We map farmland, quarries and building sites from the air, often from places without a runway. We need an electric survey drone that takes off and lands vertically and covers ground on a fixed wing.

1. Volume: 1,000 aircraft a year.
2. Ground: it starts and lands on short grass or gravel, without launcher or net.
3. Flight: cruise at 18 to 21 m/s; one hour of cruise and two minutes of hover on one charge at 22.2 V.
4. Payload: up to 1 kg. Our mapping camera must fit: 600 g, body 104 x 62 x 44 mm, with two M3 threads 84 mm apart in its base. Its lens is 52 mm across, reaches 12 mm below the base and looks straight down. Motor vibration must not blur the pictures.
5. Take-off mass: 7.1 kg with this camera.
6. Wing span: no more than 2.1 m.
7. Transport: it comes apart into pieces no longer than 1.2 m and no wider than 550 mm, with the propellers left on.
8. Field work: assembly and battery changes need no tools.
9. Reserve in hover: full lifting thrust is at least 1.5 times the weight with 1 kg of payload.
10. Gusts: the wing and its joints stand 3 g with 1 kg of payload.
11. Weather: dry, up to 40 °C.
12. Safety: no motor can start before a person arms the aircraft by hand, at least 150 mm from any propeller. The pilot can also stop all motors by radio.

**Design reasoning**

## What the aircraft has to lift

The target of 7.1 kg with a 600 g camera becomes 7.5 kg with 1 kg of payload. My sum of the pieces is higher: about 8.15 kg with the camera, an estimate still to be weighed. About 2 kg of that is foam at 150 g/L. So I size everything for 8.55 kg, or 84 N.

- **Hover:** 21 N per rotor with four rotors. I design each for 35 N.
- **Gust:** 3 x 84 / 2 = 126 N on each wing.
- **Payload:** 10 N on the camera plate.

## Vertical lift with little room under the propellers

| Choice | Taken | Loses, and why |
|---|---|---|
| Lift | Four fixed 17 inch rotors, stopped in cruise | Tail-sitter: its 0.59 m² wing stands across the wind; at 8 m/s that is about 28 N, a third of the weight. Tilting the front rotors: their 216 mm blades on an axis 136 mm up would reach 80 mm below the pads |
| Cruise | Two 11 inch tractors on the wing, axis 145 mm up | One in the nose: the nose is 97 mm up, so a 140 mm blade would reach 43 mm below the pads |
| Rotor arms | Booms under the wing that fold outward | Fixed booms: the rotors are 783 mm apart, so the wing could not pack within 550 mm |
| Wing | Two panels on carbon tubes | One panel: 2.1 m long against 1.2 m |
| Shell | Moulded bead foam | Laminate: hand work on every shell, 1,000 times a year |

The rotors stand at x ±417 and y 7 and 790. With the battery fully forward, the aircraft should balance near 33% of the mean chord, about 9 mm behind the rotors' centre. This is an estimate to be checked on a stand; the lighter foam due before release takes weight off the tail, so the battery will have to sit further back.

## Rotors, tractors and surfaces

A 432 mm disc has 0.147 m². At 35 N its ideal power is 35^1.5 / √(2 x 1.225 x 0.147) = 345 W. With a rotor efficiency of 65% that is 530 W, or 0.72 N m at 7,000 rpm.

| Axis | Needs | Has |
|---|---|---|
| Lift rotor, hover | 0.43 N m | 0.5 N m rated |
| Lift rotor, full thrust | 0.72 N m | 0.75 N m peak |
| Tractor, 4.2 N at 20 m/s | 0.15 N m at 8,000 rpm | 0.35 N m rated |
| Aileron | 0.12 N m | 0.25 N m |
| Elevator, each | 0.06 N m | 0.21 N m |
| Rudder | 0.06 N m | 0.14 N m |

The surface loads are pressure at 21 m/s (270 Pa) x span x chord² x 0.5. All motors drive directly and run on two 5 x 11 x 5 bearings. One 17 g servo type serves all five surfaces.

**Energy:** the battery holds 22.2 V x 22 Ah = 488 Wh. Two minutes of hover at 60 A take 44 Wh. With a lift-to-drag ratio of 10 and half the power lost in the drive, cruise takes 8.4 N x 20 m/s / 0.5 = 336 W, plus about 15 W for electronics. An hour of cruise and the hover use about 395 Wh.

## Getting wing loads past the foam

Foam gives shape; tubes and plywood carry load. Each wing has a 16 x 14 mm main spar and a 10 x 8 mm rear spar. They slide into sleeves that cross the fuselage through 3 mm plywood sides.

At 3 g the lift acts about 318 mm outside the joint, so the moment there is 126 N x 0.318 m = 40 N m. The main spar alone would see 40,000 / 166 mm³ = 240 MPa. Between the spars' inner ends the sleeve carries about 46 N m, also near 240 MPa.

Two sprung latches keep each wing on. A grooved 5 mm pin pushes a slider aside by 0.8 mm, and the slider drops into the groove. A button releases it. The tail has a spigot 32 mm long that carries bending, so its two latch pins only keep it from sliding off and from turning. The sockets of the wing and tail connectors float by 0.5 mm, so the contacts take no flight load.

## Folding an arm that carries 10 N m

The front rotor is 285 mm from its fold: 35 N x 0.285 m = 10 N m. Two aluminium halves meet face to face, with a 4 mm upright pin outboard and a sprung hook inboard. The hook's bill is a 7° wedge, which draws the faces together and takes up wear.

The 20 x 18 mm boom is weakest at its opening for the leads, just behind the front clamp: at most 35 N x 358 mm / 145 mm³ = 86 MPa. Screws and pegs clock the tubes, so that the rotors stand upright.

## Pieces and how they are made

At 1,000 aircraft a year, moulds pay for most shapes.

| Pieces | Material | Process |
|---|---|---|
| Fuselage, wings, tail, surfaces, cowls, hatches, pads | Foam | Moulded |
| Wing and tail ribs, joint rings | PA6 | Injection moulded |
| Lift housings, tractor mounts | PA6-GF30 | Injection moulded |
| Deck plate, bolt cases | ASA | Injection moulded |
| Latch sliders and covers, hatch bolts | Acetal | Injection moulded |
| Latch pins, spinner nuts | Steel 303, aluminium 6061-T6 | Turned |
| Springs, pushrods | Steel 304 | Coiled; cut and threaded |
| Fold halves | Aluminium 6061-T6 | Milled |
| Fold hooks | Aluminium 6061-T6 | Laser cut, bill milled |
| Boom saddles and caps | Aluminium 6061-T6 | Sawn from extrusion |
| Frame, shelves, servo frames | Plywood | Laser cut |
| Battery tray; access covers | PC | Routed; die cut |
| Servo covers | ASA | Die cut |
| Power and terminal boards | FR4 | Etched and drilled |

Foam needs thickness to fill, so trailing edges are 3.2 mm. The fuselage splits on its centre plane, and its pockets open toward that plane. The wing is cored from below between ribs, then closed with 3.2 mm skins.

Motors, propellers, controllers, servos, hinges, avionics, battery and carbon tubes are bought.

## 182 amperes through joints that come apart

Four lift motors at 31 A and two tractors at 29 A draw 182 A in transition. The battery plug is rated for 300 A peak. Each wing connector carries 91 A against 120 A peak, and 30 A in hover against 45 A.

A terminal board behind each wing plug splits power and signals. Leads enter the boom through a rubber grommet. Coils on both sides of each fold pay out as the arm turns and draw the lead back.

Each lift controller's heat sink stands out of its housing into the rotor's wash. The tractor's controller lies over an open window in the cowl.

## Order of assembly and service

1. Glue the plywood box; add tray, boards, shelves and sleeves.
2. Lay the box into the right fuselage half and close it with the left.
3. Add nose cap, pads, deck, ribs and ring with their latches.
4. Build tail, wings and booms aside; clamp the booms under the wings.
5. Latch on wings and tail; load camera and battery; close the hatches.

The cowls pull off their magnets to reach the tractors' controllers. Taped covers give access to the boom plugs and airspeed sensors.

## Check against the brief

1. **1,000 a year:** not shown. The processes suit the number, but mould cycle times and assembly hours have to be worked out for it before release.
2. **Grass or gravel:** missed for the tractors. A blade pointing down clears the ground by only 5 mm. They stay stopped for take-off and landing and are run up on a stand, but a blade that stops upright can touch grass or a stone. Before release the landing pads must grow by the height of the tallest grass or stones to be used, still to be settled, without letting the aircraft tip more easily or entering the camera's picture.
3. **Speed, one hour and hover:** to be tested; about 395 of 488 Wh calculated.
4. **Payload:** the camera fits: its 104 x 62 x 44 mm body stands in a bay of 212 x 150 x 110 mm, and its 52 mm lens passes a 54 mm hole in the plate. Its screws, 84 mm apart, are reached through the belly. 1 kg puts 2.5 N on each of four silicone dampers. Picture sharpness is to be tested.
5. **7.1 kg:** missed, at about 8.15 kg. Lighter foam is the first remedy, and due before release: at 60 g/L it weighs 0.8 kg instead of 2 kg, which gives 6.95 kg. The 0.15 kg left is too little to promise on an estimate, so the aircraft has to be weighed with its taller pads and fuses. The 3 g test has to be done with this foam.
6. **Span:** drawn at 2,100 mm, exactly the limit, so a wing moulded slightly long misses it. The tips must be shortened by the tolerance of foam and joints, still to be worked out.
7. **Transport:** met. The wing is the largest piece, 1,048 mm long and about 480 mm wide with arms folded and blades turned along the span.
8. **No tools:** met, with latches, hooks, straps and a hand plug. Changing the camera takes a driver.
9. **Thrust reserve:** to be tested; 140 / 84 = 1.67 calculated, with little torque in hand at full thrust.
10. **3 g:** to be tested; tubes near 240 MPa, glue joints and outer foam unproven.
11. **Weather:** cooling at 40 °C to be tested. The open cooling windows rule out rain.
12. **Safety:** the distance is met; arming and the radio stop are to be tested. The arming button under the nose is about 200 mm from the nearest propeller, and the radio command cuts all motor signals. Only the battery plug isolates the supply.

There are two more weak spots. The wings' feeds and the motor leads have no fuses, so a short could start a fire. Before release each wing feed and each controller's supply needs one that blows before a shorted lead burns, yet carries its 91 A or 31 A at full thrust and 40 °C, because one that blows in hover brings the aircraft down; the ratings have to be worked out and tested. The simple pitot and flush static port may read about 13% low near the stall, an estimate to be calibrated in flight.

The changes due before release are not in the model yet: it still has the full 2,100 mm span, the short landing pads, the foam at 150 g/L and the battery fully forward, and only the regulator's and the camera's feeds have fuses, of 5 A and 1 A.

design.py (build123d, millimetres) builds the pieces and their assembly, and ends with product, the parts list, where each made piece names the folder of its shop programs. Its other words: bodies: what moves as one, the first standing still; joins: how the copies of a body hold; joints: a tree, each at 0 in the pose drawn; stops: copies that meet at the end of a range; loops: pins that close a linkage; springs: their two ends; cables: drawn only; order: each copy with the way it comes from, and how far; show: about six seconds of the product at work; yearly: how many are made in a year; spec: the ratings, loads, sizes and flows of such a product; drives: what moves each axis; tools: tool points with their payload; balances: it walks, flies, swims or balances. Part 1 of 4:

FILE: design.py
"""VTOL survey aircraft of moulded foam: 2.1 m span, four lift rotors on folding booms, two tractors.

x runs toward the left wing tip, y aft from the nose, z up from the landing pads.
"""
import math
from bisect import bisect
from collections import defaultdict
from functools import cache
from itertools import accumulate

from build123d import *


# ---------------------------------------------------------------- outer shape
# Fuselage rows: y, half width, bottom, top, fullness above and below (2 is an ellipse)
FUSELAGE = [(0, 2, 95, 99, 2, 2), (3, 10, 85, 108, 2, 2), (10, 18, 76, 117, 2.1, 2.1), (35, 35, 61, 135, 2.2, 2.3),
            (80, 58, 46, 157, 2.3, 2.6), (150, 77, 33, 173, 2.4, 3), (240, 88, 29, 182, 2.6, 3.6), (330, 92, 29, 185, 2.8, 4.2),
            (480, 93, 29, 185, 3, 4.6), (600, 89, 29, 178, 3, 4.4), (700, 78, 35, 171, 3, 3.6), (800, 65, 45, 164, 3, 3.2),
            (915, 53, 56, 157, 3, 3), (1050, 45, 73, 148, 3, 3), (1160, 41, 87, 142, 3, 3), (1192, 39, 92, 139, 3, 3),
            (1200, 35, 96, 134, 3, 3)]
# Wing rows: x, leading edge, trailing edge, height of the nose, height of the underside at the trailing edge, thickness factor
WING_Z = 135  # the flat underside
WING = [(143, 310, 605, 150, WING_Z, 1), (440, 312, 601, 150, WING_Z, 1), (680, 316, 594, 149, WING_Z, 1),
        (900, 321, 588, 146, WING_Z, 0.97), (935, 322, 588, 146, WING_Z, 0.95), (965, 326, 589, 145, 136, 0.9),
        (990, 337, 590, 145, 138, 0.8), (1012, 358, 591, 145, 141, 0.65), (1031, 392, 592, 145, 145, 0.5),
        (1043, 440, 593, 146, 148, 0.34), (1050, 510, 593, 148, 149, 0.3)]
TRAILING_EDGE = 3.2  # thickness of every trailing edge: the foam fills no less
# Wing shoulder on the fuselage: x, leading edge, trailing edge, underside lowered by
SHOULDER = [(50, 262, 660, 36), (70, 280, 640, 27), (88, 297, 618, 17), (104, 307, 608, 12), (120, 310, 605, 10)]
# Tailplane and fin rows: x (fin: z), leading edge, trailing edge, thickness
TAIL_Z = 103
TAILPLANE = [(56, 1041, 1236, 22), (150, 1057, 1235, 20), (260, 1073, 1234, 17), (290, 1081, 1234, 15), (308, 1097, 1234, 12),
             (317, 1126, 1233, 8), (321, 1170, 1233, 4)]
FIN = [(137, 950, 1200, 25), (155, 966, 1200, 24), (189, 987, 1198, 23), (286, 1014, 1190, 19), (365, 1034, 1183, 15),
       (384, 1040, 1182, 13), (399, 1056, 1181, 9), (407, 1092, 1180, 4)]
# Nacelle rows, about its own centre plane, as for the fuselage
TRACTOR_X, TRACTOR_Z = 249, 145
NACELLE = [(258, 24, 120, 170, 4.5, 4.5), (261, 27, 117, 173, 4.5, 4.5), (275, 30, 114, 175, 4.5, 4.5), (305, 31, 112, 176, 4, 4.5),
           (345, 31, 113, 175, 3.5, 4.5), (385, 28, 118, 170, 3, 4), (420, 22, 127, 162, 2.5, 3.5)]

# ---------------------------------------------------------------- fuselage
WALL = 5
NOSE_CAP, NOSE_PLUG = 35, 36  # the cap's length; its spigot's diameter
ROOM = (52, 897)  # from y to y
DECK = (330, 372, 63, 2)  # from y to y, half width, thickness
FRONT_HATCH = [(108, 200), (108, 137), (250, 137), (278, 152), (290, 170), (322, 170), (339, 200)]  # side view
REAR_HATCH = [(363, 200), (381, 168), (480, 168), (696, 150), (696, 200)]  # side view
HATCH_HALF, HATCH_GAP, HATCH_LIFT = 58, 0.4, 50
MAGNET, MAGNET_LAND = (8, 2), 7.5  # the foam round a magnet, from its axis
HATCH_MAGNETS = [(57, 135, FRONT_HATCH[1][1]), (0, 688, 150.7)]  # where the pairs meet that pull the hatches' far ends down
HATCH_LATCH_Y, HATCH_LATCH_Z, BOLT_TRAVEL = (308, 394), 185, 5
BOLT_PLATE, BOLT_WIDE, BOLT_FLOOR = (26, 30, 1.5), 6, -5.9
BOLT_TIP, BOLT_RAMP, BOLT_KEEL = 25, 5.2, (3, 17, -10.3)  # the tip lies 3 under the deck; the keel carries the ramp: width, back, underside
PAD_Y, PAD_TOP, PAD_LENGTH, PAD_WIDTH = (332, 614), 24, 186, 110
CAMERA_Y, CAMERA_WINDOW = 470, 58
ROD_ANTENNA_Y, HELIX_Y, HELIX_D = 350, 881, 27.5
CABIN_VENT = (684, 130)  # for the autopilot's barometer
BUTTON_Y, BUTTON = 72, (12, 14, 16, 1.5)  # arming button under the nose, 200 clear of every propeller: body, its length, bezel, its height
COMPASS, COMPASS_Y, COMPASS_Z, COMPASS_LID = (38, 38, 11), 802, 146.5, (45, 158)  # in a well in the roof, far from the battery's leads; lid: size, underside
KEYS, KEY_D = [(44, 127), (118, 54), (278, 45), (708, 158), (904, 68), (904, 145)], 5  # pegs between the halves: y, z
BRIDGE_Z, WIRE_DUCT = 164, (325, 580, 96, 134, 84.8)  # underside of the roof between the hatches; from y to y, from z to z, out to x
STIFFENER = ((83, 590, 103), (48, 900, 103), 5)
PLY, THIN_PLY = 3, 2
FORMER_Y, FLOOR_Z, SILL_Z, BAY_HALF = (345, 560, 703), 35, 54, 75  # payload bay 212 x 150 x 110, less its lower corners
CROWN = (55, BRIDGE_Z + 3)  # the tray former's top is glued into a groove in the roof, against the battery plug's push and pull: half width, height
BATTERY, BATTERY_Y, STRAP_Y, STRAP = (90, 200, 65), 190, (152, 244), (20, 1.2)  # fully forward it balances the aircraft at 33% of the mean chord
TRAY, TRAY_Z, TRAY_FRONT, TRAY_RIBS, TRAY_STRIP = 2, 65, 100, (112, 272), (10, 150, 1)
SHELF_Y, SHELF_STEP, SHELF_POSTS = 633, 35, [(x, y) for x in (-36, 36) for y in (-56, 43)]
POWER_BOARD, POWER_HOLES, POWER_Y, POWER_LIFT = (60, 76, 2), [(x, y) for x in (-25.5, 25.5) for y in (-33.5, 33.5)], -12, 6
ANTENNA_SHELF = (829, 897, 44, 148)  # from y to y, width, underside
MAIN_PLUG, MAIN_PLUG_Z, MAIN_PITCH, MAIN_SCREWS = (38, 14, 22), 141, 18, 49  # each half of the battery's QS8 connector; between its contacts, and its screws
DAMPERS, DAMPER_HIGH, CAMERA_SCREWS = [(x, y) for x in (-46, 46) for y in (-35, 35)], 8, [(-42, 0), (42, 0)]

# ---------------------------------------------------------------- joints between wings, tail and fuselage
DRAFT, WEB, RIM, SOCKET = 1, 2, 1.6, 7.4  # of the black ribs and rings; a socket rib's depth
ROOT_X = SHOULDER[-1][0] + SOCKET
RING_Y, RING_DEPTH, RING_SLEEVE = 918, 6, 58
SPIGOT, SPIGOT_BORE, SPIGOT_DRAFT, SPIGOT_PLAY = 32, 54.6, 0.55, (0.25, 0.02)  # carries the tail's bending; play a side at its body and at its six ribs
TAIL_ROOT_X = 39 + SOCKET
LATCH_Y, RIB_MARKS = (392, 553), (319, 361, 520)
PIN_DEPTH, PIN_D, PIN_GROOVE, LATCH_TRAVEL = 8, 5, 3.4, 1.2  # latch pin under the skin
PIN_STUD, PIN_RELIEF, PIN_CATCH, PIN_TIP = 6.5, 1.2, 2.1, 2.6  # its M3 end, the groove's width, the cone's end
LATCH_BACK, LATCH_PLAY, LATCH_LIP, LATCH_PEGS, LATCH_PEG = 6.4, 0.1, 1.6, [(-4.7, -9.6), (4.7, -9.6)], (1.8, 3)  # where its cover lies, and the cover's pegs
LATCH_SPRING, HATCH_SPRING = (4, 0.5, 7.5, 9.5), (3.8, 0.45, 12.6, 16.8)  # outside, wire, fitted, free
MAIN_SPAR, REAR_SPAR = (365, 156, 16, 720), (475, 153, 10, 920)  # y, z, diameter, outer end
SPAR_START, SLEEVE_WALL, SLIDING = 2, 1, 0.2
TAIL_SPAR, FIN_SPAR = (1137, 8, 275), (1108, 8, 112, 248)  # y, diameter, outer end; y, diameter, from z to z
TAIL_PEG = (1062, 3.6, 5)  # sets the tailplane's angle: y, diameter, length
TAIL_LATCH_Y, TAIL_WIRE_Y = 1104, 1086  # the latch's button is under the tailplane
SERVO_CONNECTOR = (10, 4, 6)  # between tail cone and tailplane
CONNECTOR_Y, CONNECTOR_Z, CONNECTOR_PITCH, CONNECTOR_SEAT, CONNECTOR_FLANGE = 432, 154, 36, 3.4, 4.6
FLOAT, FLOAT_POST, FLOAT_HIGH = 0.5, 4.6, CONNECTOR_SEAT + CONNECTOR_FLANGE + 0.2  # each socket floats so far on two posts, so that its contacts carry no flight load
TERMINAL_BOARD, TERMINAL_AT = (50, 22, 1.6), 10
POWER_PINS, SIGNAL_PINS = [(-8.5, 0), (8.5, 0)], [(-2.8, 1.4), (0, 1.4), (2.8, 1.4), (-1.4, -1.4), (1.4, -1.4)]  # of a connector
# Where the leads enter the boards. Terminal: plus, minus and bus for the tractor's and the two lift controllers; servo; airspeed sensor
TERMINAL_PADS = [[(-3.2, -7.5), (3.2, -7.5), (0, 7.5)], *([(s * 15, 7.5), (s * 21, 7.5), (s * 7.5, 7.5)] for s in (-1, 1))]
POWER_PIN, SIGNAL_PIN, BATTERY_EYE, WING_EYE, LEAD_EYE = 4.5, 1, 5.2, 3.8, 2.2  # pins; holes for 8, 10 and 16 AWG
POWER_REACH, SIGNAL_REACH = 9, 5  # the power pins enter first, and draw the socket into line
SERVO_PAD, AIRSPEED_PAD = (17, -7.5), (-17, -7.5)
BATTERY_PADS, WING_PADS, CAMERA_PAD, REGULATOR_PAD, AUTOPILOT_PAD = [(0, -30), (-14, -30)], [(22, -6), (22, 6)], (15, -32), (-12, 32), (8, 32)

# ---------------------------------------------------------------- wing and booms
WING_SKIN, LOWER_SKIN, LOWER_SKIN_Y = 4.2, 3.2, (574, 532)  # upper skin, moulded lower skin, and its rear edge inboard and outboard
LOWER_NOSE, LOWER_KNEE, LOWER_TIP = 0.055, 0.13, (935, 985, 2.7)  # shares of the chord where the lower skin begins and where it turns flat; it rises to the tip: from x to x, by
WING_RIBS, WING_RIB = (211, 287, 334, 510, 576, 642, 708, 776, 844, 912), 4  # moulded with the upper skin
SPAR_LAND = 4  # foam beside a spar
WIRE_WAY = (388, 428, 161)  # from y to y, ceiling
PITOT_X, PITOT_Z, PITOT_TIP, PITOT_LENGTH, PITOT_SEAT, AIRSPEED_Y = 669, 147, 302, 52, 345, 412
HOSE, BARBS = 3, (8.6, 5.2)  # heights of the sensor's total and static ports
STATIC_PORT = (700, 385)  # in the wing's flat underside: the static hose is glued in and trimmed flush
LEAD_PLUG, BOOM_PLUG_X = (16, 8, 14), 352  # each half of a controller's connector; where a boom's two meet
COWL_STEP, COWL_HALF, MOUNT_FLOOR, MOUNT_D = 345, 31.3, 290, 41
COWL_MAGNET = (23.5, 322)  # beside the motor's axis; y
MOUNT_VENT, MOUNT_TONGUE = (10, 14, 10), (14, 372)  # four vents: width, radius of their round end, height; the tongue over the main spar: width, end
ACCESS_AT, ACCESS, ACCESS_LAP, ACCESS_THICK = [(BOOM_PLUG_X + 8, sum(WIRE_WAY[:2]) / 2), (PITOT_X, AIRSPEED_Y)], (40, 56), 6, 0.5  # windows to the boom's plugs and the airspeed sensor
ESC, ESC_FINS, CRUISE_ESC_AT = (26, 56, 10), (16, -18, 12, 5), (335, 119)  # its heat sink: width, from y to y, height
BOOM_X, BOOM_Z, BOOM_D = 417, 136, 20
LIFT_Y, FOLD_Y = (7, 790), (292, 634)
CLAMP_GAP, CLAMP_SCREW_X, CLAMP_HALF, SADDLE_HALF, SADDLE_EAR, CAP_LONG = 0.3, 14.5, 18.5, 7, 7, 19
FOLD_HALF, FOLD_HIGH, FOLD_BASE, FOLD_BLOCK, FOLD_ARM, FOLD_SLEEVE = 12, 12, 22, 20, 32, 22.8
BASE_BLOCK, FOLD_KEY, POD_KEY = 16, 11, (56, 4)  # a screw's tip clocks each tube in its fold half, and two pegs clock each housing on its tube: y, diameter
FOLD_PIN, FOLD_LUG, FOLD_KNUCKLE, FOLD_SEAT, FOLD_BORE = (16.5, 0), 6, 4.5, 5, 14
BOND, LEAD_IN = 0.1, 0.3  # play of a bonded tube; chamfer at its socket
DOWEL_PRESS = 0.02  # a pin's hole is reamed so much under size
HOOK_PIVOT, HOOK_CATCH, HOOK_THICK, HOOK_SPRING_Y, HOOK_OPEN = (-16.5, 6), (-16.5, -7), 4, 15, 17
HOOK_WEDGE, HOOK_REACH, HOOK_SHUT = 7, 1.9, 5  # the bill's slope and its reach past the pin; degrees left to take up play and wear before its heel stops it
POD_HALF, POD_HIGH, POD_ENDS, POD_NECK, POD_WALL, POD_GAP = 22, 13, (-37, 42), 70, 1.6, 0.2
BUSH_LENGTH, GRIP = 7, (19, 6, 64)  # of the folds' cable bushes; the leads' grommet: diameter, length, distance from the rotor
LOOM_D, LOOM, LOOM_DROP = (2.8, 2.8, 1.5), [(1.5, 1.5, 1.2), (-1.5, -1.5, -1.2), (-1.8, 0.6, 2.9)], 0.5  # three leads about their common way, under the boom's axis
BOOM_SLOT, COIL = (11, 34), (5.5, 2)  # where the leads enter the boom; radius and turns of their coils
POD_LEADS, POD_ESC_Y = 21.5, 5  # the hole for the motor's leads; the controller's place
POD_SCREWS = [(x * s, y) for x, y in ((9, -28), (14, 49), (14, 64)) for s in (-1, 1)]
LIFT_ANGLE, TRACTOR_ANGLE = 60, {1: 33, -1: 28}

# ---------------------------------------------------------------- drives
# Outrunners: bell, stator, stack height, stack above the base, bell's top, propeller seat; fixing holes
LIFT_MOTOR, CRUISE_MOTOR = (57, 50, 8, 7.5, 20, 21.5), (35, 28, 20, 10, 40, 47)
LIFT_BOLTS, CRUISE_BOLTS = [(x * 8.84, y * 8.84) for x in (-1, 1) for y in (-1, 1)], [(-12.5, 0), (12.5, 0), (0, -9.5), (0, 9.5)]
MOTOR_BASE, BEARING, PROP_BOLTS = 4.5, (5, 11, 5), [(-6, 0), (6, 0)]  # bearing 685
FLUX_RING, TOOTH = 1.5, 0.065  # the bell's steel behind its N42SH magnets; a tooth's width as a share of the stator's diameter
LIFT_HUB, PROP_PLATE, CRUISE_HUB, SPINNER = 3.5, 1.5, 9, (15, 28, 14)  # spinner: diameter, length, thread depth
SPINNER_SKIRT, SPINNER_TIP, SPINNER_HOLE = 9, 5, 21.5
SPINNER_LOCK = (5, 4)  # its set screw: height over the seat, length
# Blade rows: radius, leading edge ahead of the axis, chord, pitch angle, thickness
LIFT_BLADE = [(8, 6, 12, 0, 3), (22, 7, 14, 1, 3), (32, 8, 18, 9, 3), (42, 9, 43, 22, 3), (60, 10, 45, 19, 3),
              (100, 9, 35, 13, 2.6), (150, 7, 24, 9, 2), (200, 5, 13, 6.5, 1.4), (216, 3.5, 9, 6, 1)]
CRUISE_BLADE = [(4.5, 5, 10, 15, 6), (18, 7, 15, 33, 5), (35, 9, 22, 34, 3.5), (60, 11, 26, 24, 2.8), (90, 9, 22, 17, 2.2),
                (120, 6, 15, 13, 1.5), (139.7, 3, 8, 11, 1)]
SERVO, SERVO_ARM, ROD_LENGTH, ROD_D, ROD_THREAD = (13, 28.5, 27), 20, 101, 2, 10
CLEVIS, CLEVIS_FORK, CLEVIS_PIN, CLEVIS_GRIP = (16, 4.4, 5), (7, 2), 1.6, 6  # length, height, width; its fork's depth and gap; its screw; the rod's length in it
COVER, COVER_THICK, FRAME_THICK, COVER_SCREWS = (-42, 12, -18, 32), 1, 5, [(-36.5, 7), (7, 21)]
COVER_SCREW = 6.5  # its length
HINGE, HINGE_GAP, NOSE_LAND, BEVEL, HORN_HOLE = (12, 10, 1), 1.1, 2.5, 34, (-14, 11)
HORN_ROOT = [(-6.5, -1), (6.5, -1), (5, -4.7), (-5, -4.7)]  # the blade that keys it into the foam

ADD, CUT, KEEP = Mode.ADD, Mode.SUBTRACT, Mode.INTERSECT
X, Y, Z = Vector(1, 0, 0), Vector(0, 1, 0), Vector(0, 0, 1)
SIDES = {1: "left", -1: "right"}


# ================================================================ sketch and feature helpers
def block(x0, x1, y0, y1, z0, z1):
    return Solid.make_box(abs(x1 - x0), abs(y1 - y0), abs(z1 - z0), Plane((min(x0, x1), min(y0, y1), min(z0, z1))))


def bar(a, b, d, d2=None):
    """A cylinder, or a cone, from a to b."""
    a, b = Vector(a), Vector(b)
    if d2 is None:
        return Solid.make_cylinder(d / 2, (b - a).length, Plane(a, z_dir=b - a))
    return Solid.make_cone(d / 2, d2 / 2, (b - a).length, Plane(a, z_dir=b - a))


def post(x, y, z0, z1, d, draft=0.0):
    """An upright round of diameter d at z0 that narrows toward z1 by the draft angle."""
    return bar((x, y, z0), (x, y, z1), d, d - 2 * abs(z1 - z0) * math.tan(math.radians(draft)) if draft else None)


def outline(points, radius=0.0):
    """A face through corners (x, y) or (x, y, radius), anticlockwise whichever way they are given."""
    if sum(a[0] * b[1] - a[1] * b[0] for a, b in zip(points, points[1:] + points[:1])) < 0:
        points = points[::-1]
    face = Face(Wire.make_polygon([p[:2] for p in points]))
    for p in points:
        if r := p[2] if len(p) > 2 else radius:
            face = face.fillet_2d(r, [min(face.vertices(), key=lambda v: math.dist((v.X, v.Y), p[:2]))])
    return face


def oblong(x0, x1, y0, y1, radius=0.0):
    return outline([(x0, y0), (x1, y0), (x1, y1), (x0, y1)], radius)


def both_sides(points):
    """Corners of the half at +x, completed about x = 0."""
    return points + [(-p[0], *p[1:]) for p in points[::-1]]


def prism(face, start, end, plane=Plane.XY, draft=0.0):
    """The face laid on the plane and extruded from start to end, narrowing by the draft angle."""
    if not draft:
        return plane * Solid.extrude(face.translate((0, 0, start)), Z * (end - start))
    solid = Solid.extrude_taper(face, Z * abs(end - start), draft)
    return plane * (solid if end > start else solid.mirror(Plane.XY)).translate((0, 0, start))


def side_prism(points, x0, x1, radius=0.0):
    """A side view (y, z) extruded from x0 to x1."""
    return prism(outline(points, radius), x0, x1, Plane.YZ)


def trough(a, b, d, way):
    """A round-bottomed groove for a tube from a to b, open along way."""
    a, b = Vector(a), Vector(b)
    way = Vector(way) - Vector(way).project_to_line(b - a)
    across = (b - a).cross(way).normalized() * (d / 2)
    deep = (b - a).cross(across).normalized() * (d / 2)
    edges = [Edge.make_three_point_arc(a - across, a + deep, a + across), Edge.make_line(a + across, a + across + way),
             Edge.make_line(a + across + way, a - across + way), Edge.make_line(a - across + way, a - across)]
    return Solid.extrude(Face(Wire(edges)), b - a)


def united(solids):
    return solids[0].fuse(*solids[1:])


def turned(profile):
    """The profile (radius, z) revolved about z."""
    return Solid.revolve(Plane.XZ * outline(profile), 360, Axis.Z)


def frame(origin, y, z):
    return Location(Plane(origin, x_dir=Vector(y).cross(Vector(z)), z_dir=z))


def facing(origin, z):
    return Location(Plane(origin, z_dir=z))


def spot(at, x=0.0, y=0.0, z=0.0):
    return (at * Pos(x, y, z)).position


def heading(at, x=0.0, y=0.0, z=0.0):
    return spot(at, x, y, z) - at.position


def sided(side, v):
    return Vector(side * Vector(v).X, Vector(v).Y, Vector(v).Z)


def mirrored(part):
    with BuildPart() as other:
        add(part.mirror(Plane.YZ))
    return other.part


def plate(face, thickness, holes=(), windows=()):
    """A flat piece: its outline, round holes (x, y, d) and windows."""
    with BuildPart() as flat:
        with BuildSketch():
            add(face)
            for x, y, d in holes:
                with Locations((x, y)):
                    Circle(d / 2, mode=CUT)
            for window in windows:
                add(window, mode=CUT)
        extrude(amount=thickness)
    return flat.part


# ================================================================ lofted skins
def between(rows, at):
    """The row at that place, on curves that pass through all rows and never overshoot them."""
    steps = [b[0] - a[0] for a, b in zip(rows, rows[1:])]
    rates = [[(v - u) / h for u, v in zip(a, b)] for a, b, h in zip(rows, rows[1:], steps)]
    slopes = [rates[0], *([2 * p * q / (p + q) if p * q > 0 else 0 for p, q in zip(a, b)] for a, b in zip(rates, rates[1:])), rates[-1]]
    k = min(max(bisect([r[0] for r in rows], at) - 1, 0), len(steps) - 1)
    t, h = (at - rows[k][0]) / steps[k], steps[k]
    return [(1 + 2 * t) * (1 - t) ** 2 * a + t * (1 - t) ** 2 * h * p + t * t * (3 - 2 * t) * b + t * t * (t - 1) * h * q
            for a, b, p, q in zip(rows[k], rows[k + 1], slopes[k], slopes[k + 1])]


def even(rows, count):
    """So many rows at even steps along the outline: a loft through uneven sections bulges."""
    run = [0, *accumulate(math.hypot(b[0] - a[0], max(abs(v - u) for u, v in zip(a[1:4], b[1:4]))) for a, b in zip(rows, rows[1:]))]
    return [between([(s, *r) for s, r in zip(run, rows)], run[-1] * k / (count - 1))[1:] for k in range(count)]


def oval(y, half, bottom, top, above, below, grow=0.0):
    """The points of a body's section at y, round from the keel."""
    half, high, mid, fine = half + grow, (top - bottom) / 2 + grow, (top + bottom) / 2, []
    for k in range(401):
        c, s = math.sin(k * math.pi / 400), -math.cos(k * math.pi / 400)
        power = 2 / (above if s > 0 else below)
        fine.append(Vector(half * abs(c) ** power, y, mid + math.copysign(high * abs(s) ** power, s)))
    run = [0, *accumulate((b - a).length for a, b in zip(fine, fine[1:]))]
    spots = [(bisect(run, s := run[-1] * k / 14) - 1, s) for k in range(1, 14)]
    side = [fine[i] + (fine[i + 1] - fine[i]) * ((s - run[i]) / (run[i + 1] - run[i])) for i, s in spots]
    return [Vector(0, y, mid - high), *side, Vector(0, y, mid + high), *(Vector(-p.X, y, p.Z) for p in side[::-1])]


def ring(points):
    return Wire([Edge.make_spline(points[-3:] + points[:-3], periodic=True, parameters=list(range(len(points) + 1)))])


def body(rows, count):
    """A smooth body along y, symmetric about x = 0."""
    return Solid.make_loft([ring(oval(*r)) for r in even(rows, count)])


def fullness(s):
    """Thickness along the chord of a NACA four-digit section, 1 at its thickest."""
    return 2.969 * math.sqrt(s) - 1.26 * s - 3.516 * s ** 2 + 2.843 * s ** 3 - 1.036 * s ** 4


def wing_curve(front, back, nose, heel, factor, lowered=0.0):
    """The flat-bottomed wing section: (y, z) for s from 1 (upper trailing edge) through 0 (nose) to -1."""
    def point(s):
        u = abs(s)
        chord_line = nose + (heel - nose) * u
        camber = 1 - ((u - 0.4) / (0.4 if u < 0.4 else 0.6)) ** 2
        if s >= 0:
            z = chord_line + TRAILING_EDGE * u + factor * (back - front) * (0.06 * fullness(u) + 0.04 * camber)
        else:
            chin = 1 - math.sqrt(1 - (1 - min(u / 0.15, 1)) ** 2)
            belly = (nose - WING_Z) * min(factor / 0.95, 1) ** 1.5
            z = chord_line - belly * (1 - u - chin) - lowered * (1 - chin) * (1 - u ** 14)
        return front + (back - front) * u, z
    return point


def tail_curve(front, back, thickness):
    """The symmetric section of tailplane and fin, about height 0."""
    return lambda s: (front + (back - front) * abs(s), math.copysign(thickness / 2 * fullness(abs(s)) + TRAILING_EDGE / 2 * abs(s), s))


def foil(curve, x, inset=0.0, end=1.0):
    """A section as a wire in the plane at x; inset shrinks it all round, end cuts it short."""
    points = []
    for k in range(-16, 17):
        t = k / 16
        s, before, after = (math.copysign(end * (1 - math.cos(min(abs(v), 1) * math.pi / 2)), v) for v in (t, t - 0.01, t + 0.01))
        (y, z), (y0, z0), (y1, z1) = curve(s), curve(before), curve(after)
        length = math.hypot(y1 - y0, z1 - z0)
        points.append(Vector(x, y + inset * (z1 - z0) / length, z - inset * (y1 - y0) / length))
    return Wire([Edge.make_spline(points, parameters=list(range(33))), Edge.make_line(points[-1], points[0])])


@cache
def fuselage_skin():
    return body(FUSELAGE, 50)


@cache
def shoulder_skin():
    """The left wing's shoulder."""
    nose, heel = WING[0][3:5]
    return Solid.make_loft([foil(wing_curve(front, back, nose, heel, (WING[0][2] - WING[0][1]) / (back - front), down), x)
                            for x, front, back, down in even(SHOULDER, 7)])


@cache
def wing_skin():
    return Solid.make_loft([foil(wing_curve(*r[1:]), r[0]) for r in even(WING, 38)])


@cache
def nacelle_skin():
    return body(NACELLE, 18).translate((TRACTOR_X, 0, 0))


@cache
def tailplane_skin():
    return Solid.make_loft([foil(tail_curve(*r[1:]), r[0]) for r in even(TAILPLANE, 20)]).translate((0, 0, TAIL_Z))


@cache
def fin_skin(grow=0.0):
    return Solid.make_loft([foil(tail_curve(*r[1:]), r[0], -grow) for r in even(FIN, 22)]).rotate(Axis.Y, -90)


def hollow(start, end, count, wall=WALL):
    """The room inside the fuselage between two stations."""
    return Solid.make_loft([ring(oval(*between(FUSELAGE, start + (end - start) * k / (count - 1)), -wall)) for k in range(count)])


def band(curve, x0, x1, inset0, inset1, end=1.0):
    """A slice of constant section, drafted by the difference of its two insets."""
    return Solid.make_loft([foil(curve, x0, inset0, end), foil(curve, x1, inset1, end)], ruled=True)


def hoop(y0, y1, grow0, grow1):
    """A slice of the fuselage."""
    return Solid.make_loft([ring(oval(*between(FUSELAGE, y), g)) for y, g in ((y0, grow0), (y1, grow1))], ruled=True)


ROOT_CURVE, SOCKET_CURVE = wing_curve(*WING[0][1:]), wing_curve(*WING[0][1:], SHOULDER[-1][3])
TAIL_CURVE = tail_curve(*TAILPLANE[0][1:])


# ================================================================ control surfaces: where hinge, servo and horn lie
class Control:
    """One surface. Its own axes: along the hinge line, aft, and out through the servo's side, from the hinge at the horn."""

    def __init__(self, origin, along, out, span, hinges, cover, horn, leaf, way, throw):
        self.origin, self.along, self.out = Vector(origin), Vector(along), Vector(out)
        self.span, self.hinges, self.cover, self.way, self.throw = span, hinges, cover, way, throw
        self.far = math.copysign(1, leaf)  # the side away from the hinges, where the bevel opens
        self.axis = Y.cross(self.out)
        self.horn = frame(self.at(0, *horn[:2]), self.tilted(horn[2]), self.tilted(horn[2] + 90))
        self.leaves = [frame(self.at(x, 0, 0), self.tilted(leaf), self.tilted(leaf - 90 * self.far)) for x in hinges]
        self.eye = spot(self.horn, 0, *HORN_HOLE)
        shaft = cover - COVER_THICK - SERVO[0] / 2 - 0.1
        rise = (self.eye - self.origin).dot(self.out) - shaft - SERVO_ARM
        self.shaft = self.at(0, self.eye.Y - self.origin.Y - math.sqrt(ROD_LENGTH ** 2 - rise ** 2), shaft)
        self.tip = self.shaft + self.out * SERVO_ARM
        self.servo = frame(self.shaft, Y * way, self.along)

    def at(self, along, aft, out):
        return self.origin + self.along * along + Y * aft + self.out * out

    def tilted(self, angle):
        return Y * math.cos(math.radians(angle)) + self.out * math.sin(math.radians(angle))

    def layer(self, top, thickness):
        """The place of a flat piece whose outer face lies so far under the cover's."""
        normal = self.along.cross(Y * self.way)
        middle = self.at(0, self.shaft.Y - self.origin.Y, self.cover - top - thickness / 2)
        return frame(middle - normal * (thickness / 2), Y * self.way, normal)

    def across(self, points, start, end):
        """A section (aft, out) extruded along the hinge line."""
        return Solid.extrude(Face(Wire.make_polygon([self.at(start, *p) for p in points])), self.along * (end - start))

    def cutout(self, gap=0.8):
        return self.across([(-HINGE_GAP, -40), (90, -40), (90, 40), (-HINGE_GAP, 40)], self.span[0] - gap, self.span[1] + gap)

    def surface(self):
        bevel = HINGE_GAP + (30 - NOSE_LAND) * math.tan(math.radians(BEVEL))
        corners = [(HINGE_GAP, -30 * self.far), (HINGE_GAP, NOSE_LAND * self.far), (bevel, 30 * self.far), (90, 30 * self.far), (90, -30 * self.far)]
        return self.across(corners, *self.span)

    def leaf_seats(self):
        wide, long, thick = HINGE
        seats = []
        for at, x in zip(self.leaves, self.hinges):
            ends = [spot(at, 0, y, -thick / 2) - self.origin for y in (-long - 0.4, long + 0.4)]
            floor = [(p.Y, p.dot(self.out)) for p in ends]
            seats.append(self.across(floor + [(y, -20 * self.far) for y, _ in floor[::-1]], x - wide / 2 - 0.3, x + wide / 2 + 0.3))
        return seats

    def horn_seat(self):
        return block(-6.1, 6.1, -8.1, 8.1, -1.2, 4).fuse(side_prism([(y * 1.02, z * 1.02) for y, z in HORN_ROOT], -0.95, 0.95)).moved(self.horn)

    def servo_bay(self):
        """The recess for cover and frame, the pocket for the servo, and room for the screws' tips."""
        x0, x1, y0, y1 = COVER
        tools = []
        for face, deep in ((oblong(x0 - 0.2, x1 + 0.2, y0 - 0.2, y1 + 0.2, 4.2), COVER_THICK + FRAME_THICK), (servo_outline(), COVER_THICK + SERVO[0] + 0.1)):
            tools.append(Solid.extrude(face.moved(self.layer(deep, 0)), self.out * (deep + 8)))
        return tools + [bar(spot(self.layer(FRAME_THICK, 0), x, y), spot(self.layer(COVER_SCREW + 0.5, 0), x, y), 3) for x, y in COVER_SCREWS]


def servo_outline():
    """The servo with its lugs and the swing of its arm, seen through the cover."""
    return outline([(-31, -7.3), (-13, -7.3), (-13, -13), (3.5, -13), (3.5, 13), (-3, 13), (-3, 21.8), (-8, 21.8), (-8, 27.5), (-13, 27.5),
                    (-13, 21.8), (-31, 21.8)])


def aileron(side):
    """Its servo and horn, under the wing"""
    return Control((side * 620, 545, 149), X * side, -Z, (-100, 295), (-60, 98, 255), 14, (18, 14, 0), 12, -1, (-22, 28))


def elevator(side):
    """Its hinge line and its servo, under the tailplane"""
    return Control((side * 118, 1192, TAIL_Z + 4), X * side, -Z, (-54, 172), (-32, 60, 150), 14.5, (18, 8.3, -7), 7, 1, (-28, 22))


RUDDER = Control((-3.5, 1149, 218), Z, -X, (-73, 147), (-42, 36, 112), 7.8, (18, 1.6, -7), -7, 1, (-30, 30))


# ================================================================ foam: fuselage
def hatch_room(points, gap=0.0):
    """What a hatch takes out of the fuselage, narrow between the wings; the hatch itself is shorter and narrower by the gap."""
    middle = (points[0][0] + points[-1][0]) / 2
    corners = [(y + math.copysign(gap, middle - y), z) for y, z in points]
    room = side_prism([(*p, 6 if 0 < k < len(points) - 1 else 0) for k, p in enumerate(corners)], -110, 110)
    return room.cut(*(block(side * (HATCH_HALF - gap), side * 120, FRONT_HATCH[3][0] - 6 - gap, 800, 100, 220) for side in SIDES))


def deck_arch(drop):
    """Points across the deck plate, so far under the skin."""
    _, half, bottom, top, above, _ = between(FUSELAGE, (DECK[0] + DECK[1]) / 2)
    return [(x, (top + bottom) / 2 + (top - bottom) / 2 * (1 - abs(x / half) ** above) ** (1 / above) - drop)
            for x in (DECK[2] * k / 6 for k in range(-6, 7))]


def deck_bed():
    """All that lies over the deck plate's underside."""
    arch = [Vector(x, DECK[0] - 0.1, z) for x, z in deck_arch(DECK[3] - 0.3)]
    corners = [arch[-1], arch[-1] + (12, 0, 1.5), arch[-1] + (12, 0, 30), arch[0] + (-12, 0, 30), arch[0] + (-12, 0, 1.5), arch[0]]
    edges = [Edge.make_spline(arch), *(Edge.make_line(a, b) for a, b in zip(corners, corners[1:]))]
    return Solid.extrude(Face(Wire(edges)), Y * (DECK[1] - DECK[0] + 0.2))


def side_plate_corners():
    y0, y1 = FORMER_Y[0] - 6, FORMER_Y[1] + PLY + 6
    return [(y0, 62, 4), (y1, 62, 4), (y1, 152, 4), (484, 164.5, 20), (377.5, 164.5, 6), (MAIN_SPAR[0], 171.6, 13.5), (y0, 156.5, 4)]


def former_corners(crown):
    return both_sides([(55, FLOOR_Z), (BAY_HALF, 50), (BAY_HALF, 150), *crown])


def aft_former_corners():
    return both_sides([(48, 44), (69, 66), (69, 128), (56, 145)])


def across_prism(points, y0, y1):
    """A front view (x, z) extruded from y0 to y1."""
    return prism(outline(points), -y1, -y0, Plane.XZ)


@cache
def hull():
    """The fuselage ahead of the tail ring, with the left shoulder and the plinths of the pads."""
    with BuildPart() as outside:
        add(fuselage_skin())
        add(shoulder_skin())
        for y in PAD_Y:
            add(prism(oblong(-PAD_WIDTH / 2 - 1, PAD_WIDTH / 2 + 1, y - PAD_LENGTH / 2 - 2, y + PAD_LENGTH / 2 + 2, 26), PAD_TOP, 60))
        add(block(0, 200, NOSE_CAP, RING_Y - SOCKET, 0, 200), mode=KEEP)
    return outside.part


@cache
def cabin():
    """The room in the fuselage, less the ribs for tray and stiffener and the seats of the hatches"""
    (x0, y0, z), (x1, y1, _), d = STIFFENER
    with BuildPart() as room:
        add(hollow(*ROOM, 26))
        add(prism(outline([(x0 - 1, y0), (99, y0), (99, y1), (x1 - 1, y1)]), z - d / 2 - 3.5, z + d / 2 + 3.5), mode=CUT)
        add([block(-99, 99, y, y + 12, 0, TRAY_Z) for y in TRAY_RIBS], mode=CUT)
        add([block(-99, 99, FRONT_HATCH[0][0] - 9, FRONT_HATCH[0][0] + 1, 142, 200), block(-99, 99, FRONT_HATCH[3][0] + 4, DECK[1] + 14, BRIDGE_Z, 200),
             block(-99, 99, HATCH_MAGNETS[1][1] - MAGNET_LAND, REAR_HATCH[-1][0] + 20, 145, 200)], mode=CUT)
        add(block(-99, 99, COMPASS_Y - COMPASS_LID[0] / 2 - WALL, ANTENNA_SHELF[0] + 5, COMPASS_Z - WALL, 200), mode=CUT)
        x, y, z = HATCH_MAGNETS[0]
        add(block(x - MAGNET_LAND, 99, y - MAGNET_LAND, y + MAGNET_LAND, z - WALL, 200), mode=CUT)
    return room.part


def magnet_places(x, y, z):
    return [Vector(side * x, y, z) for side in (SIDES if x else [1])]


def magnet_pocket(at, way):
    """For the upper (way 1) or the lower magnet of a pair that meets there"""
    return post(at.X, at.Y, at.Z - 3 * way, at.Z + MAGNET[1] * way, MAGNET[0] + 0.1)


def button_place():
    """z runs inward from the seat of its bezel."""
    fore, keel, aft = (Vector(0, y, between(FUSELAGE, y)[2]) for y in (BUTTON_Y - 5, BUTTON_Y, BUTTON_Y + 5))
    inward = X.cross(aft - fore).normalized()
    return facing(keel + inward * BUTTON[3], inward)


def compass_lid_room(gap=0.0):
    half = COMPASS_LID[0] / 2 - gap
    return prism(oblong(-half, half, COMPASS_Y - half, COMPASS_Y + half, 4 - gap), COMPASS_LID[1], 175)


def fuselage_pockets():
    """All that opens toward the centre plane"""
    a, b, d = STIFFENER
    ring_z = sum(between(FUSELAGE, RING_Y)[2:4]) / 2
    nose_z = sum(between(FUSELAGE, NOSE_CAP)[2:4]) / 2
    y0, y1, wide, z = ANTENNA_SHELF
    return [block(-5, WIRE_DUCT[4], *WIRE_DUCT[:4]), block(-5, BATTERY[0] / 2 + 4, 270, DECK[0] - 8, 150, 200), side_prism(side_plate_corners(), -5, BAY_HALF + PLY),
            *(across_prism(former_corners(crown), y - 0.05, y + PLY + 0.05) for y, crown in zip(FORMER_Y, ([CROWN], []))),
            across_prism(aft_former_corners(), FORMER_Y[2] - 0.05, FORMER_Y[2] + PLY + 0.05),
            block(-5, 55.1, FORMER_Y[0] + 1, FORMER_Y[1] + 1, FLOOR_Z, 70),
            block(-5, BATTERY[0] / 2 + 1.5, BATTERY_Y - BATTERY[1] / 2 - 1, 125, TRAY_Z + TRAY, TRAY_Z + TRAY + BATTERY[2] + 2.5),
            *(block(-5, x + 4, CAMERA_Y + y - 7, CAMERA_Y + y + 7, FLOOR_Z - 1.3, FLOOR_Z + 1) for x, y in DAMPERS if x > 0),
            block(-5, wide / 2 + 0.1, y0 - 0.1, y1 + 0.1, z - 14, z + THIN_PLY),
            post(0, CAMERA_Y, 10, 50, CAMERA_WINDOW), post(0, HELIX_Y, z, 170, HELIX_D + 0.5), post(0, ROD_ANTENNA_Y, 160, 190, 13),
            prism(oblong(-5, CAMERA_SCREWS[1][0] + 4, CAMERA_Y - 4, CAMERA_Y + 4, 3.5), 10, 50),  # for the driver of the camera's screws
            post(0, 0, -1, 10, BUTTON[0] + 0.1).moved(button_place()), post(0, 0, -8, 0, BUTTON[2] + 0.3).moved(button_place()),
            compass_lid_room(), block(-5, COMPASS[0] / 2 + 0.2, COMPASS_Y - COMPASS[1] / 2 - 0.2, COMPASS_Y + COMPASS[1] / 2 + 0.2, COMPASS_Z, 170),
            block(-5, 3, COMPASS_Y - 30, COMPASS_Y, COMPASS_Z + 0.5, COMPASS_Z + 6.5),
            *(block(-5, BOLT_WIDE / 2 + 0.4, y, y + 20, HATCH_LATCH_Z + BOLT_KEEL[2] - 0.4, 190) for y in (DECK[0] - 12, DECK[1] - 8)),
            bar((0, NOSE_CAP - 1, nose_z), (0, NOSE_CAP + 8.5, nose_z), NOSE_PLUG + 0.1),
            bar((0, ROOM[1] - 12, ring_z), (0, RING_Y, ring_z), RING_SLEEVE + 0.1),
            *(trough((x, y, z - MAGNET[1]), (x, y, z + 3), MAGNET[0] + 0.1, -X * 10) for x, y, z in HATCH_MAGNETS),
            side_prism([(326, 133), (350, 133), (350, 163), (326, 157)], 60, 115, 5), side_prism([(490, 131), (555, 131), (555, 146), (490, 160)], 60, 115, 5),
            side_prism([(379, 131), (403, 131), (403, 169), (379, 169)], 60, 115, 5),
            *(block(-5, PAD_WIDTH / 2 - 6, *span, PAD_TOP + WALL, SILL_Z) for span in ((TRAY_RIBS[1] + 13, FORMER_Y[0] - 6), (FORMER_Y[1] + 12, 690))),
            trough(a, b, d + 0.1, (-12, 0, 0))]


def fuselage_bores():
    """Ways through the wall, along x."""
    return [*(bar((60, y, z), (ROOT_X, y, z), d + 2 * SLEEVE_WALL + 0.1) for y, z, d, _ in (MAIN_SPAR, REAR_SPAR)),
            prism(oblong(CONNECTOR_Y - 24, CONNECTOR_Y + 24, CONNECTOR_Z - 22, CONNECTOR_Z + 7.6, 5), 60, ROOT_X, Plane.YZ),
            bar((50, *CABIN_VENT), (100, *CABIN_VENT), 4)]


@cache
def fuselage_shell():
    with BuildPart() as shell:
        add(hull())
        add(cabin(), mode=CUT)
        add([hatch_room(FRONT_HATCH), hatch_room(REAR_HATCH), deck_bed()], mode=CUT)
        add(united(fuselage_pockets() + fuselage_bores()), mode=CUT)
    return shell.part


@cache
def make_fuselage_left():
    with BuildPart() as half:
        add(fuselage_shell())
        add([bar((1, y, z), (-4, y, z), KEY_D - 0.2) for y, z in KEYS])
    return half.part


@cache
def make_fuselage_right():
    with BuildPart() as half:
        add(fuselage_shell().mirror(Plane.YZ))
        add([bar((1, y, z), (-4.3, y, z), KEY_D) for y, z in KEYS], mode=CUT)
    return half.part


@cache
def make_nose_cap():
    z = sum(between(FUSELAGE, NOSE_CAP)[2:4]) / 2
    with BuildPart() as cap:
        add(fuselage_skin())
        add(block(-60, 60, -5, NOSE_CAP, 0, 200), mode=KEEP)
        add(bar((0, NOSE_CAP - 1, z), (0, NOSE_CAP + 8, z), NOSE_PLUG, NOSE_PLUG - 0.3))
        add(bar((0, NOSE_CAP + 8, z), (0, 12, z), NOSE_PLUG - 8, NOSE_PLUG - 12), mode=CUT)  # cored out
    return cap.part


@cache
def make_compass_lid():
    with BuildPart() as lid:
        add(fuselage_skin())
        add(compass_lid_room(0.15), mode=KEEP)
    return lid.part


HATCH_LATCHES = [frame((0, y, HATCH_LATCH_Z), Y * way, Z) for y, way in zip(HATCH_LATCH_Y, (1, -1))]


def latch_seat(at):
    wide, long, thick = BOLT_PLATE
    return [prism(oblong(-wide / 2 - 0.1, wide / 2 + 0.1, -long / 2 - 0.1, long / 2 + 0.1, 2), -thick, 5).moved(at),
            block(-4.9, 4.9, -long / 2 - 0.1, 30, BOLT_FLOOR, 5).moved(at),
            block(-BOLT_KEEL[0] / 2 - 0.7, BOLT_KEEL[0] / 2 + 0.7, BOLT_KEEL[1] - BOLT_TRAVEL - 1, 30, BOLT_KEEL[2] - 0.4, 4).moved(at)]


@cache
def make_front_hatch():
    with BuildPart() as hatch:
        add(fuselage_skin())
        add(hatch_room(FRONT_HATCH, HATCH_GAP), mode=KEEP)
        add(hollow(116, FRONT_HATCH[2][0] + 14, 8), mode=CUT)
        for y in (165, 225):  # lugs that locate it in the opening
            _, half, bottom, top, above, _ = between(FUSELAGE, y)
            rise = (FRONT_HATCH[1][1] - (top + bottom) / 2) / ((top - bottom) / 2 - WALL)
            inner = (half - WALL) * (1 - rise ** above) ** (1 / above)
            add([post(side * (inner - 4.6), y, FRONT_HATCH[1][1] - 5, FRONT_HATCH[1][1] + 15, 8) & hollow(y - 10, y + 10, 3, WALL / 2) for side in SIDES])
        for at in magnet_places(*HATCH_MAGNETS[0]):
            add(post(at.X, at.Y, at.Z, at.Z + 25, 2 * MAGNET_LAND) & hollow(at.Y - 10, at.Y + 10, 3, WALL / 2))
            add(magnet_pocket(at, 1), mode=CUT)
        add([deck_bed(), *latch_seat(HATCH_LATCHES[0])], mode=CUT)
    return hatch.part


@cache
def make_rear_hatch():
    with BuildPart() as hatch:
        add(fuselage_skin())
        add(hatch_room(REAR_HATCH, HATCH_GAP), mode=KEEP)
        add(hollow(420, 680, 8, WALL - 0.5), mode=CUT)
        add([deck_bed(), *latch_seat(HATCH_LATCHES[1]), magnet_pocket(Vector(HATCH_MAGNETS[1]), 1)], mode=CUT)
    return hatch.part


@cache
def make_landing_pad():
    half, long = PAD_WIDTH / 2, PAD_LENGTH / 2
    with BuildPart() as pad:
        for z, side, front, back in ((0, 11, 44, 84), (6, 5, 23, 46), (14, 1.5, 8, 17), (PAD_TOP - 3, 0, 0, 0)):
            with BuildSketch(Plane.XY.offset(z)):
                add(oblong(side - half, half - side, front - long, long - back, 24))
        loft()
        add(prism(oblong(-half, half, -long, long, 24), PAD_TOP - 3, PAD_TOP))
        add([prism(oblong(side * 2.5, side * (half - 8), 28 - long, long - 58, 16), PAD_TOP, 7, draft=12) for side in SIDES], mode=CUT)  # cored out
        add([prism(oblong(side * 3.5, side * (half - 10), 14 - long, long - 26, 14), PAD_TOP, 15, draft=12) for side in SIDES], mode=CUT)
    return pad.part


# ================================================================ foam: tail
def tail_root_land(wall):
    """The foam that stays behind the tailplane's socket."""
    return block(TAIL_ROOT_X - SOCKET - wall, 70, TAILPLANE[0][1] - 8, 1200, TAIL_Z - 18, TAIL_Z + 18)


def tail_cone_pockets():
    """All that opens toward the centre plane"""
    ring_z = sum(between(FUSELAGE, RING_Y)[2:4]) / 2
    y, d, z, _ = FIN_SPAR
    return [hollow(RING_Y + 18, 1096, 6).cut(block(-60, 60, FIN[0][1] - 6, 1200, FIN[0][0] - 7, 200), tail_root_land(WALL)),
            bar((0, RING_Y, ring_z), (0, RING_Y + 30, ring_z), RING_SLEEVE + 0.1),
            block(-5, between(FUSELAGE, RING_Y)[1] - PIN_DEPTH + 2.5, RING_Y, RING_Y + PIN_STUD + 0.5, ring_z - 2.5, ring_z + 2.5),
            fin_skin(0.15) & block(-20, 20, 900, RUDDER.origin.Y - HINGE_GAP + 0.1, 100, 170),
            side_prism([(1118, 88), (1118, 131), (1188, 131), (1188, 101), (1146, 95), (1146, 112), (1128, 112), (1128, 90)], -5, 29, 3),
            post(0, y, z - 0.5, 150, d + 0.1), post(0, RUDDER.shaft.Y - 4, 120, 145, 10)]


def tail_cone_bores():
    y, d, _ = TAIL_SPAR
    return [bar((-5, y, TAIL_Z), (60, y, TAIL_Z), d + 2.1), bar((10, TAIL_WIRE_Y, TAIL_Z), (60, TAIL_WIRE_Y, TAIL_Z), 9)]

@cache
def make_tail_cone_left():
    x = TAIL_ROOT_X - SOCKET
    with BuildPart() as half:
        add(fuselage_skin())
        add(band(TAIL_CURVE, 20, x, 0.3, 0.3, 0.78).translate(Z * TAIL_Z))
        add(block(0, 99, RING_Y + RING_DEPTH, 1300, 0, 200), mode=KEEP)
        add(band(TAIL_CURVE, x, 70, -0.15, -0.15).translate(Z * TAIL_Z), mode=CUT)
        add(tail_cone_pockets() + tail_cone_bores(), mode=CUT)
    return half.part


@cache
def make_tail_cone_right():
    return mirrored(make_tail_cone_left())


def fin_pockets():
    y = RUDDER.shaft.Y - 4
    return [*RUDDER.servo_bay(), *RUDDER.leaf_seats(), block(-20, 2, y - 1.5, y + 1.5, FIN[0][0] - 5, RUDDER.shaft.Z - 25)]


@cache
def fin_moulding():
    with BuildPart() as fin:
        add(fin_skin())
        add([RUDDER.cutout(), block(-20, 20, RUDDER.origin.Y - HINGE_GAP, 1300, 100, 200)], mode=CUT)
        add(fin_pockets(), mode=CUT)
    return fin.part


@cache
def make_fin():
    y, d, z0, z1 = FIN_SPAR
    with BuildPart() as fin:
        add(fin_moulding())
        add(post(0, y, z0, z1 + 1, d + BOND), mode=CUT)
    return fin.part


def control_surface(skin, control):
    with BuildPart() as surface:
        add(skin)
        add(control.surface(), mode=KEEP)
        add([*control.leaf_seats(), control.horn_seat()], mode=CUT)
    return surface.part


@cache
def make_rudder():
    foot = RUDDER.origin.Z + RUDDER.span[0]
    with BuildPart() as rudder:
        add(control_surface(fin_skin(), RUDDER))
        add(side_prism([(1187, foot - 2), (1202, foot + 26), (1215, foot - 2)], -20, 20), mode=CUT)
    return rudder.part


def tailplane_pockets():
    wire = block(TAIL_ROOT_X, elevator(1).shaft.X - 25, TAIL_WIRE_Y - 6, TAIL_WIRE_Y + 10, 80, TAIL_Z + 2.5)
    y, d, end = TAIL_SPAR
    return [*elevator(1).servo_bay(), wire, trough((TAIL_ROOT_X, y, TAIL_Z), (end + 0.5, y, TAIL_Z), d + BOND, -Z * 20)]


@cache
def make_tailplane_left():
    x = TAILPLANE[0][0]
    with BuildPart() as tailplane:
        add(tailplane_skin())
        add(band(TAIL_CURVE, TAIL_ROOT_X + PIN_STUD + 0.3, x + 1, RIM + 0.15, RIM + 0.05, 0.85).translate(Z * TAIL_Z))  # keyed into its rib
        add(elevator(1).cutout(), mode=CUT)
        add(tailplane_pockets() + elevator(1).leaf_seats(), mode=CUT)
    return tailplane.part


@cache
def make_spar_strip_left():
    """It closes the spar's groove under the tailplane"""
    y, d, end = TAIL_SPAR
    with BuildPart() as strip:
        add(tailplane_skin())
        add(block(TAILPLANE[0][0] + 0.2, end + 0.3, y - d / 2, y + d / 2, 80, TAIL_Z - d / 2), mode=KEEP)
    return strip.part


@cache
def make_spar_strip_right():
    return mirrored(make_spar_strip_left())


@cache
def make_tailplane_right():
    return mirrored(make_tailplane_left())


@cache
def make_elevator_left():
    return control_surface(tailplane_skin(), elevator(1))


@cache
def make_elevator_right():
    return mirrored(make_elevator_left())


# ================================================================ foam: wings
def along_chord(x, share):
    _, front, back, *_ = between(WING, max(x, WING[0][0]))
    return front + (back - front) * share


def lower_skin_outline(outer, inset=0.0):
    """The inner skin passes behind the nacelle; the outer one narrows with the tip."""
    (bend, tip, _), back = LOWER_TIP, LOWER_SKIN_Y[outer] - inset
    nose = lambda x: along_chord(x, LOWER_NOSE) + inset
    if outer:
        x0, x1 = BOOM_X + CLAMP_HALF + 1 + inset, tip - inset
        return outline([(x0, nose(x0)), (bend, nose(bend)), (x1, nose(bend) + 22), (x1, back), (x0, back)], 4)
    x0, x1 = WING[0][0] + 0.1 + inset, BOOM_X - CLAMP_HALF - 1 - inset
    a, b, step = TRACTOR_X - COWL_HALF - 3 - inset, TRACTOR_X + COWL_HALF + 3 + inset, COWL_STEP + 6 + inset
    return outline([(x0, nose(x0)), (a, nose(a)), (a, step), (b, step), (b, nose(b)), (x1, nose(x1)), (x1, back), (x0, back)], 4)


def under_seam(drop=0.0):
    """All that lies under the face where wing and lower skins are glued."""
    (bend, tip, rise), sections = LOWER_TIP, []
    for x, up in ((100, 0), (bend, 0), (2 * tip - bend, 2 * rise)):
        z, nose, knee = WING_Z + LOWER_SKIN + up - drop, along_chord(min(x, bend), LOWER_NOSE), along_chord(min(x, bend), LOWER_KNEE)
        corners = [(250, z + 4), (nose - 2, z + 4), (knee, z), (650, z), (650, 90), (250, 90)]
        sections.append(Wire.make_polygon([(x, *p) for p in corners]))
    return Solid.make_loft(sections, ruled=True)


def lower_skin_room(outer, gap=0.0):
    return under_seam() & prism(lower_skin_outline(outer, -gap), 125, 160)


def saddle_top(spar):
    return spar[1] + spar[2] / 2 + 2


def saddle_length(spar):
    return max(spar[2] + 6, CAP_LONG)


def under_skin(depth):
    """All that lies so far under the wing's upper face, from behind its nose to the trailing edge's wedge."""
    sections = []
    for x in range(125, 991, 24):
        curve = wing_curve(*between(WING, max(x, WING[0][0]))[1:])
        roof = [Vector(x, *curve(u)) - Z * depth for u in (0.04, 0.08, 0.14, 0.22, 0.32, 0.45, 0.6, 0.75, 0.9)]
        corners = [roof[-1], Vector(x, roof[-1].Y, 120), Vector(x, roof[0].Y, 120), roof[0]]
        sections.append(Wire([Edge.make_spline(roof, parameters=list(range(9))), *(Edge.make_line(a, b) for a, b in zip(corners, corners[1:]))]))
    return Solid.make_loft(sections)


@cache
def wing_cells():
    """The hollows between ribs and spars, under an even upper skin"""
    servo, (x0, x1, _, y1) = aileron(1).shaft, COVER
    with BuildSketch() as plan:
        add([lower_skin_outline(outer, 4.5) for outer in (False, True)])
        add([oblong(x - WING_RIB / 2, x + WING_RIB / 2, 300, 600) for x in WING_RIBS], mode=CUT)
        add([oblong(0, end + 7.5, y - d / 2 - SPAR_LAND, y + d / 2 + SPAR_LAND) for y, _, d, end in (MAIN_SPAR, REAR_SPAR)], mode=CUT)
        add(oblong(0, 1000, MAIN_SPAR[0] - WING_RIB / 2, MAIN_SPAR[0] + WING_RIB / 2), mode=CUT)  # the main spar's web runs on to the tip
        add(oblong(servo.X + x0 - 4, servo.X + x1 + 4, servo.Y - y1 - 4, REAR_SPAR[0]), mode=CUT)
        add(oblong(BOOM_PLUG_X - LEAD_PLUG[2] - 4, BOOM_PLUG_X, WIRE_WAY[0] - WING_RIB, WIRE_WAY[1] + WING_RIB), mode=CUT)  # carries the boom's sockets
        add(oblong(PITOT_X - 8, PITOT_X + 8, 300, MAIN_SPAR[0]), mode=CUT)
    room = under_skin(WING_SKIN)
    return [room & prism(Face(face.outer_wire()), 125, 190) for face in plan.faces()]


def mount_seat():
    return bar((TRACTOR_X, NACELLE[0][0] - 1, TRACTOR_Z), (TRACTOR_X, MOUNT_FLOOR + 2.6, TRACTOR_Z), MOUNT_D + 0.15, MOUNT_D - 1.05)


def tractor_place(side):
    return frame((side * TRACTOR_X, MOUNT_FLOOR, TRACTOR_Z), Z, -Y)


def tongue(gap=0.0, floor=None):
    """It runs aft from the mount's flange, and is bonded between the wing's foam and the main spar."""
    wide, end = MOUNT_TONGUE
    spar_top, sections = MAIN_SPAR[1] + MAIN_SPAR[2] / 2 - TRACTOR_Z + 0.05, []
    for y in (NACELLE[0][0] - 10 * gap, end + 5 * gap):
        grow = (end - y) * math.tan(math.radians(0.55))
        low = spar_top + 0.08 - grow if floor is None else floor
        sections.append(oblong(-wide / 2 - grow - gap, wide / 2 + grow + gap, low, spar_top + 1.6 + grow + gap).translate(Z * (MOUNT_FLOOR - y)).outer_wire())
    return Solid.make_loft(sections, ruled=True)


def cowl_notch():
    return block(TRACTOR_X - COWL_HALF, TRACTOR_X + COWL_HALF, 240, COWL_STEP + 0.2, 100, TRACTOR_Z)


def cowl_room():
    """What the cowl takes of the nacelle: all under the motor's axis, and further aft all under the wing."""
    corners = [(240, 100), (240, TRACTOR_Z), (COWL_STEP, TRACTOR_Z), (COWL_STEP, WING_Z), (440, WING_Z), (440, 100)]
    return side_prism(corners, TRACTOR_X - COWL_HALF, TRACTOR_X + COWL_HALF)


def wing_pockets():
    """All that opens downward"""
    low, y0, y1, ceiling = 125, *WIRE_WAY
    pockets = [lower_skin_room(outer, 0.15) for outer in (False, True)]
    for spar in (MAIN_SPAR, REAR_SPAR):
        y, z, d, end = spar
        half = saddle_length(spar) / 2 + 0.1
        pockets += [trough((120, y, z), (end + 0.5, y, z), d + 0.1, Z * (low - z)),
                    block(BOOM_X - SADDLE_HALF - 0.1, BOOM_X + SADDLE_HALF + 0.1, y - half, y + half, low, saddle_top(spar)),
                    block(BOOM_X - CLAMP_HALF - 0.5, BOOM_X + CLAMP_HALF + 0.5, y - half, y + half, low, BOOM_Z + 12.2)]
    return pockets + [
        trough((BOOM_X, 300, BOOM_Z), (BOOM_X, 620, BOOM_Z), BOOM_D + 0.6, -Z * 11),
        block(BOOM_X - BOOM_D / 2 - 0.3, BOOM_X + BOOM_D / 2 + 0.3, 556, 620, low, 170),
        block(BOOM_X - 21, BOOM_X + 18, 300, FOLD_Y[0] + FOLD_BASE + 0.5, low, BOOM_Z + FOLD_HIGH + 0.3),
        block(WING_RIBS[0] - 6, WING_RIBS[3] + 6, y0, y1, low, ceiling), block(WING_RIBS[4] - 6, WING_RIBS[5] + 6, y0 - 1, y0 + 9, low, 152),
        block(aileron(1).shaft.X + COVER[0] - 10, aileron(1).shaft.X - 25, aileron(1).shaft.Y - 11, aileron(1).shaft.Y + 1, low, 147),
        block(120, 160, CONNECTOR_Y - 27, CONNECTOR_Y + 27, low, CONNECTOR_Z + 12),
        block(TRACTOR_X - 22, TRACTOR_X + 22, MOUNT_FLOOR - MOUNT_VENT[2], MOUNT_FLOOR + 16, low, 164), tongue(0.1, -60).moved(tractor_place(1)),
        prism(oblong(TRACTOR_X - 16, TRACTOR_X + 16, MOUNT_FLOOR + 8, COWL_STEP - 1, 6), low, 169),
        *(magnet_pocket(at + X * TRACTOR_X, 1) for at in magnet_places(*COWL_MAGNET, TRACTOR_Z)),
        block(TRACTOR_X - 10, TRACTOR_X + 10, MOUNT_FLOOR + 10, 385, low, 146.5),
        block(PITOT_X - 4, PITOT_X + 4, PITOT_SEAT, 385, low, PITOT_Z + 3), *aileron(1).servo_bay()]


def pitot_bore():
    return bar((PITOT_X, PITOT_TIP, PITOT_Z), (PITOT_X, PITOT_SEAT + 2, PITOT_Z), 3)


@cache
def wing_moulding():
    with BuildPart() as wing:
        add(wing_skin())
        add(nacelle_skin() & block(0, 500, 0, 500, WING_Z + 5, 200))
        add(band(ROOT_CURVE, ROOT_X + PIN_STUD + 0.3, WING[0][0] + 1, RIM + 0.2, RIM + 0.05, 0.92))  # keyed into the root rib
        add([cowl_notch(), mount_seat(), aileron(1).cutout()], mode=CUT)
        add(united(wing_pockets()), mode=CUT)
        add(wing_cells() + aileron(1).leaf_seats(), mode=CUT)
    return wing.part


@cache
def make_wing_left():
    with BuildPart() as wing:
        add(wing_moulding())
        add(pitot_bore(), mode=CUT)
    return wing.part


@cache
def make_wing_right():
    return mirrored(make_wing_left())
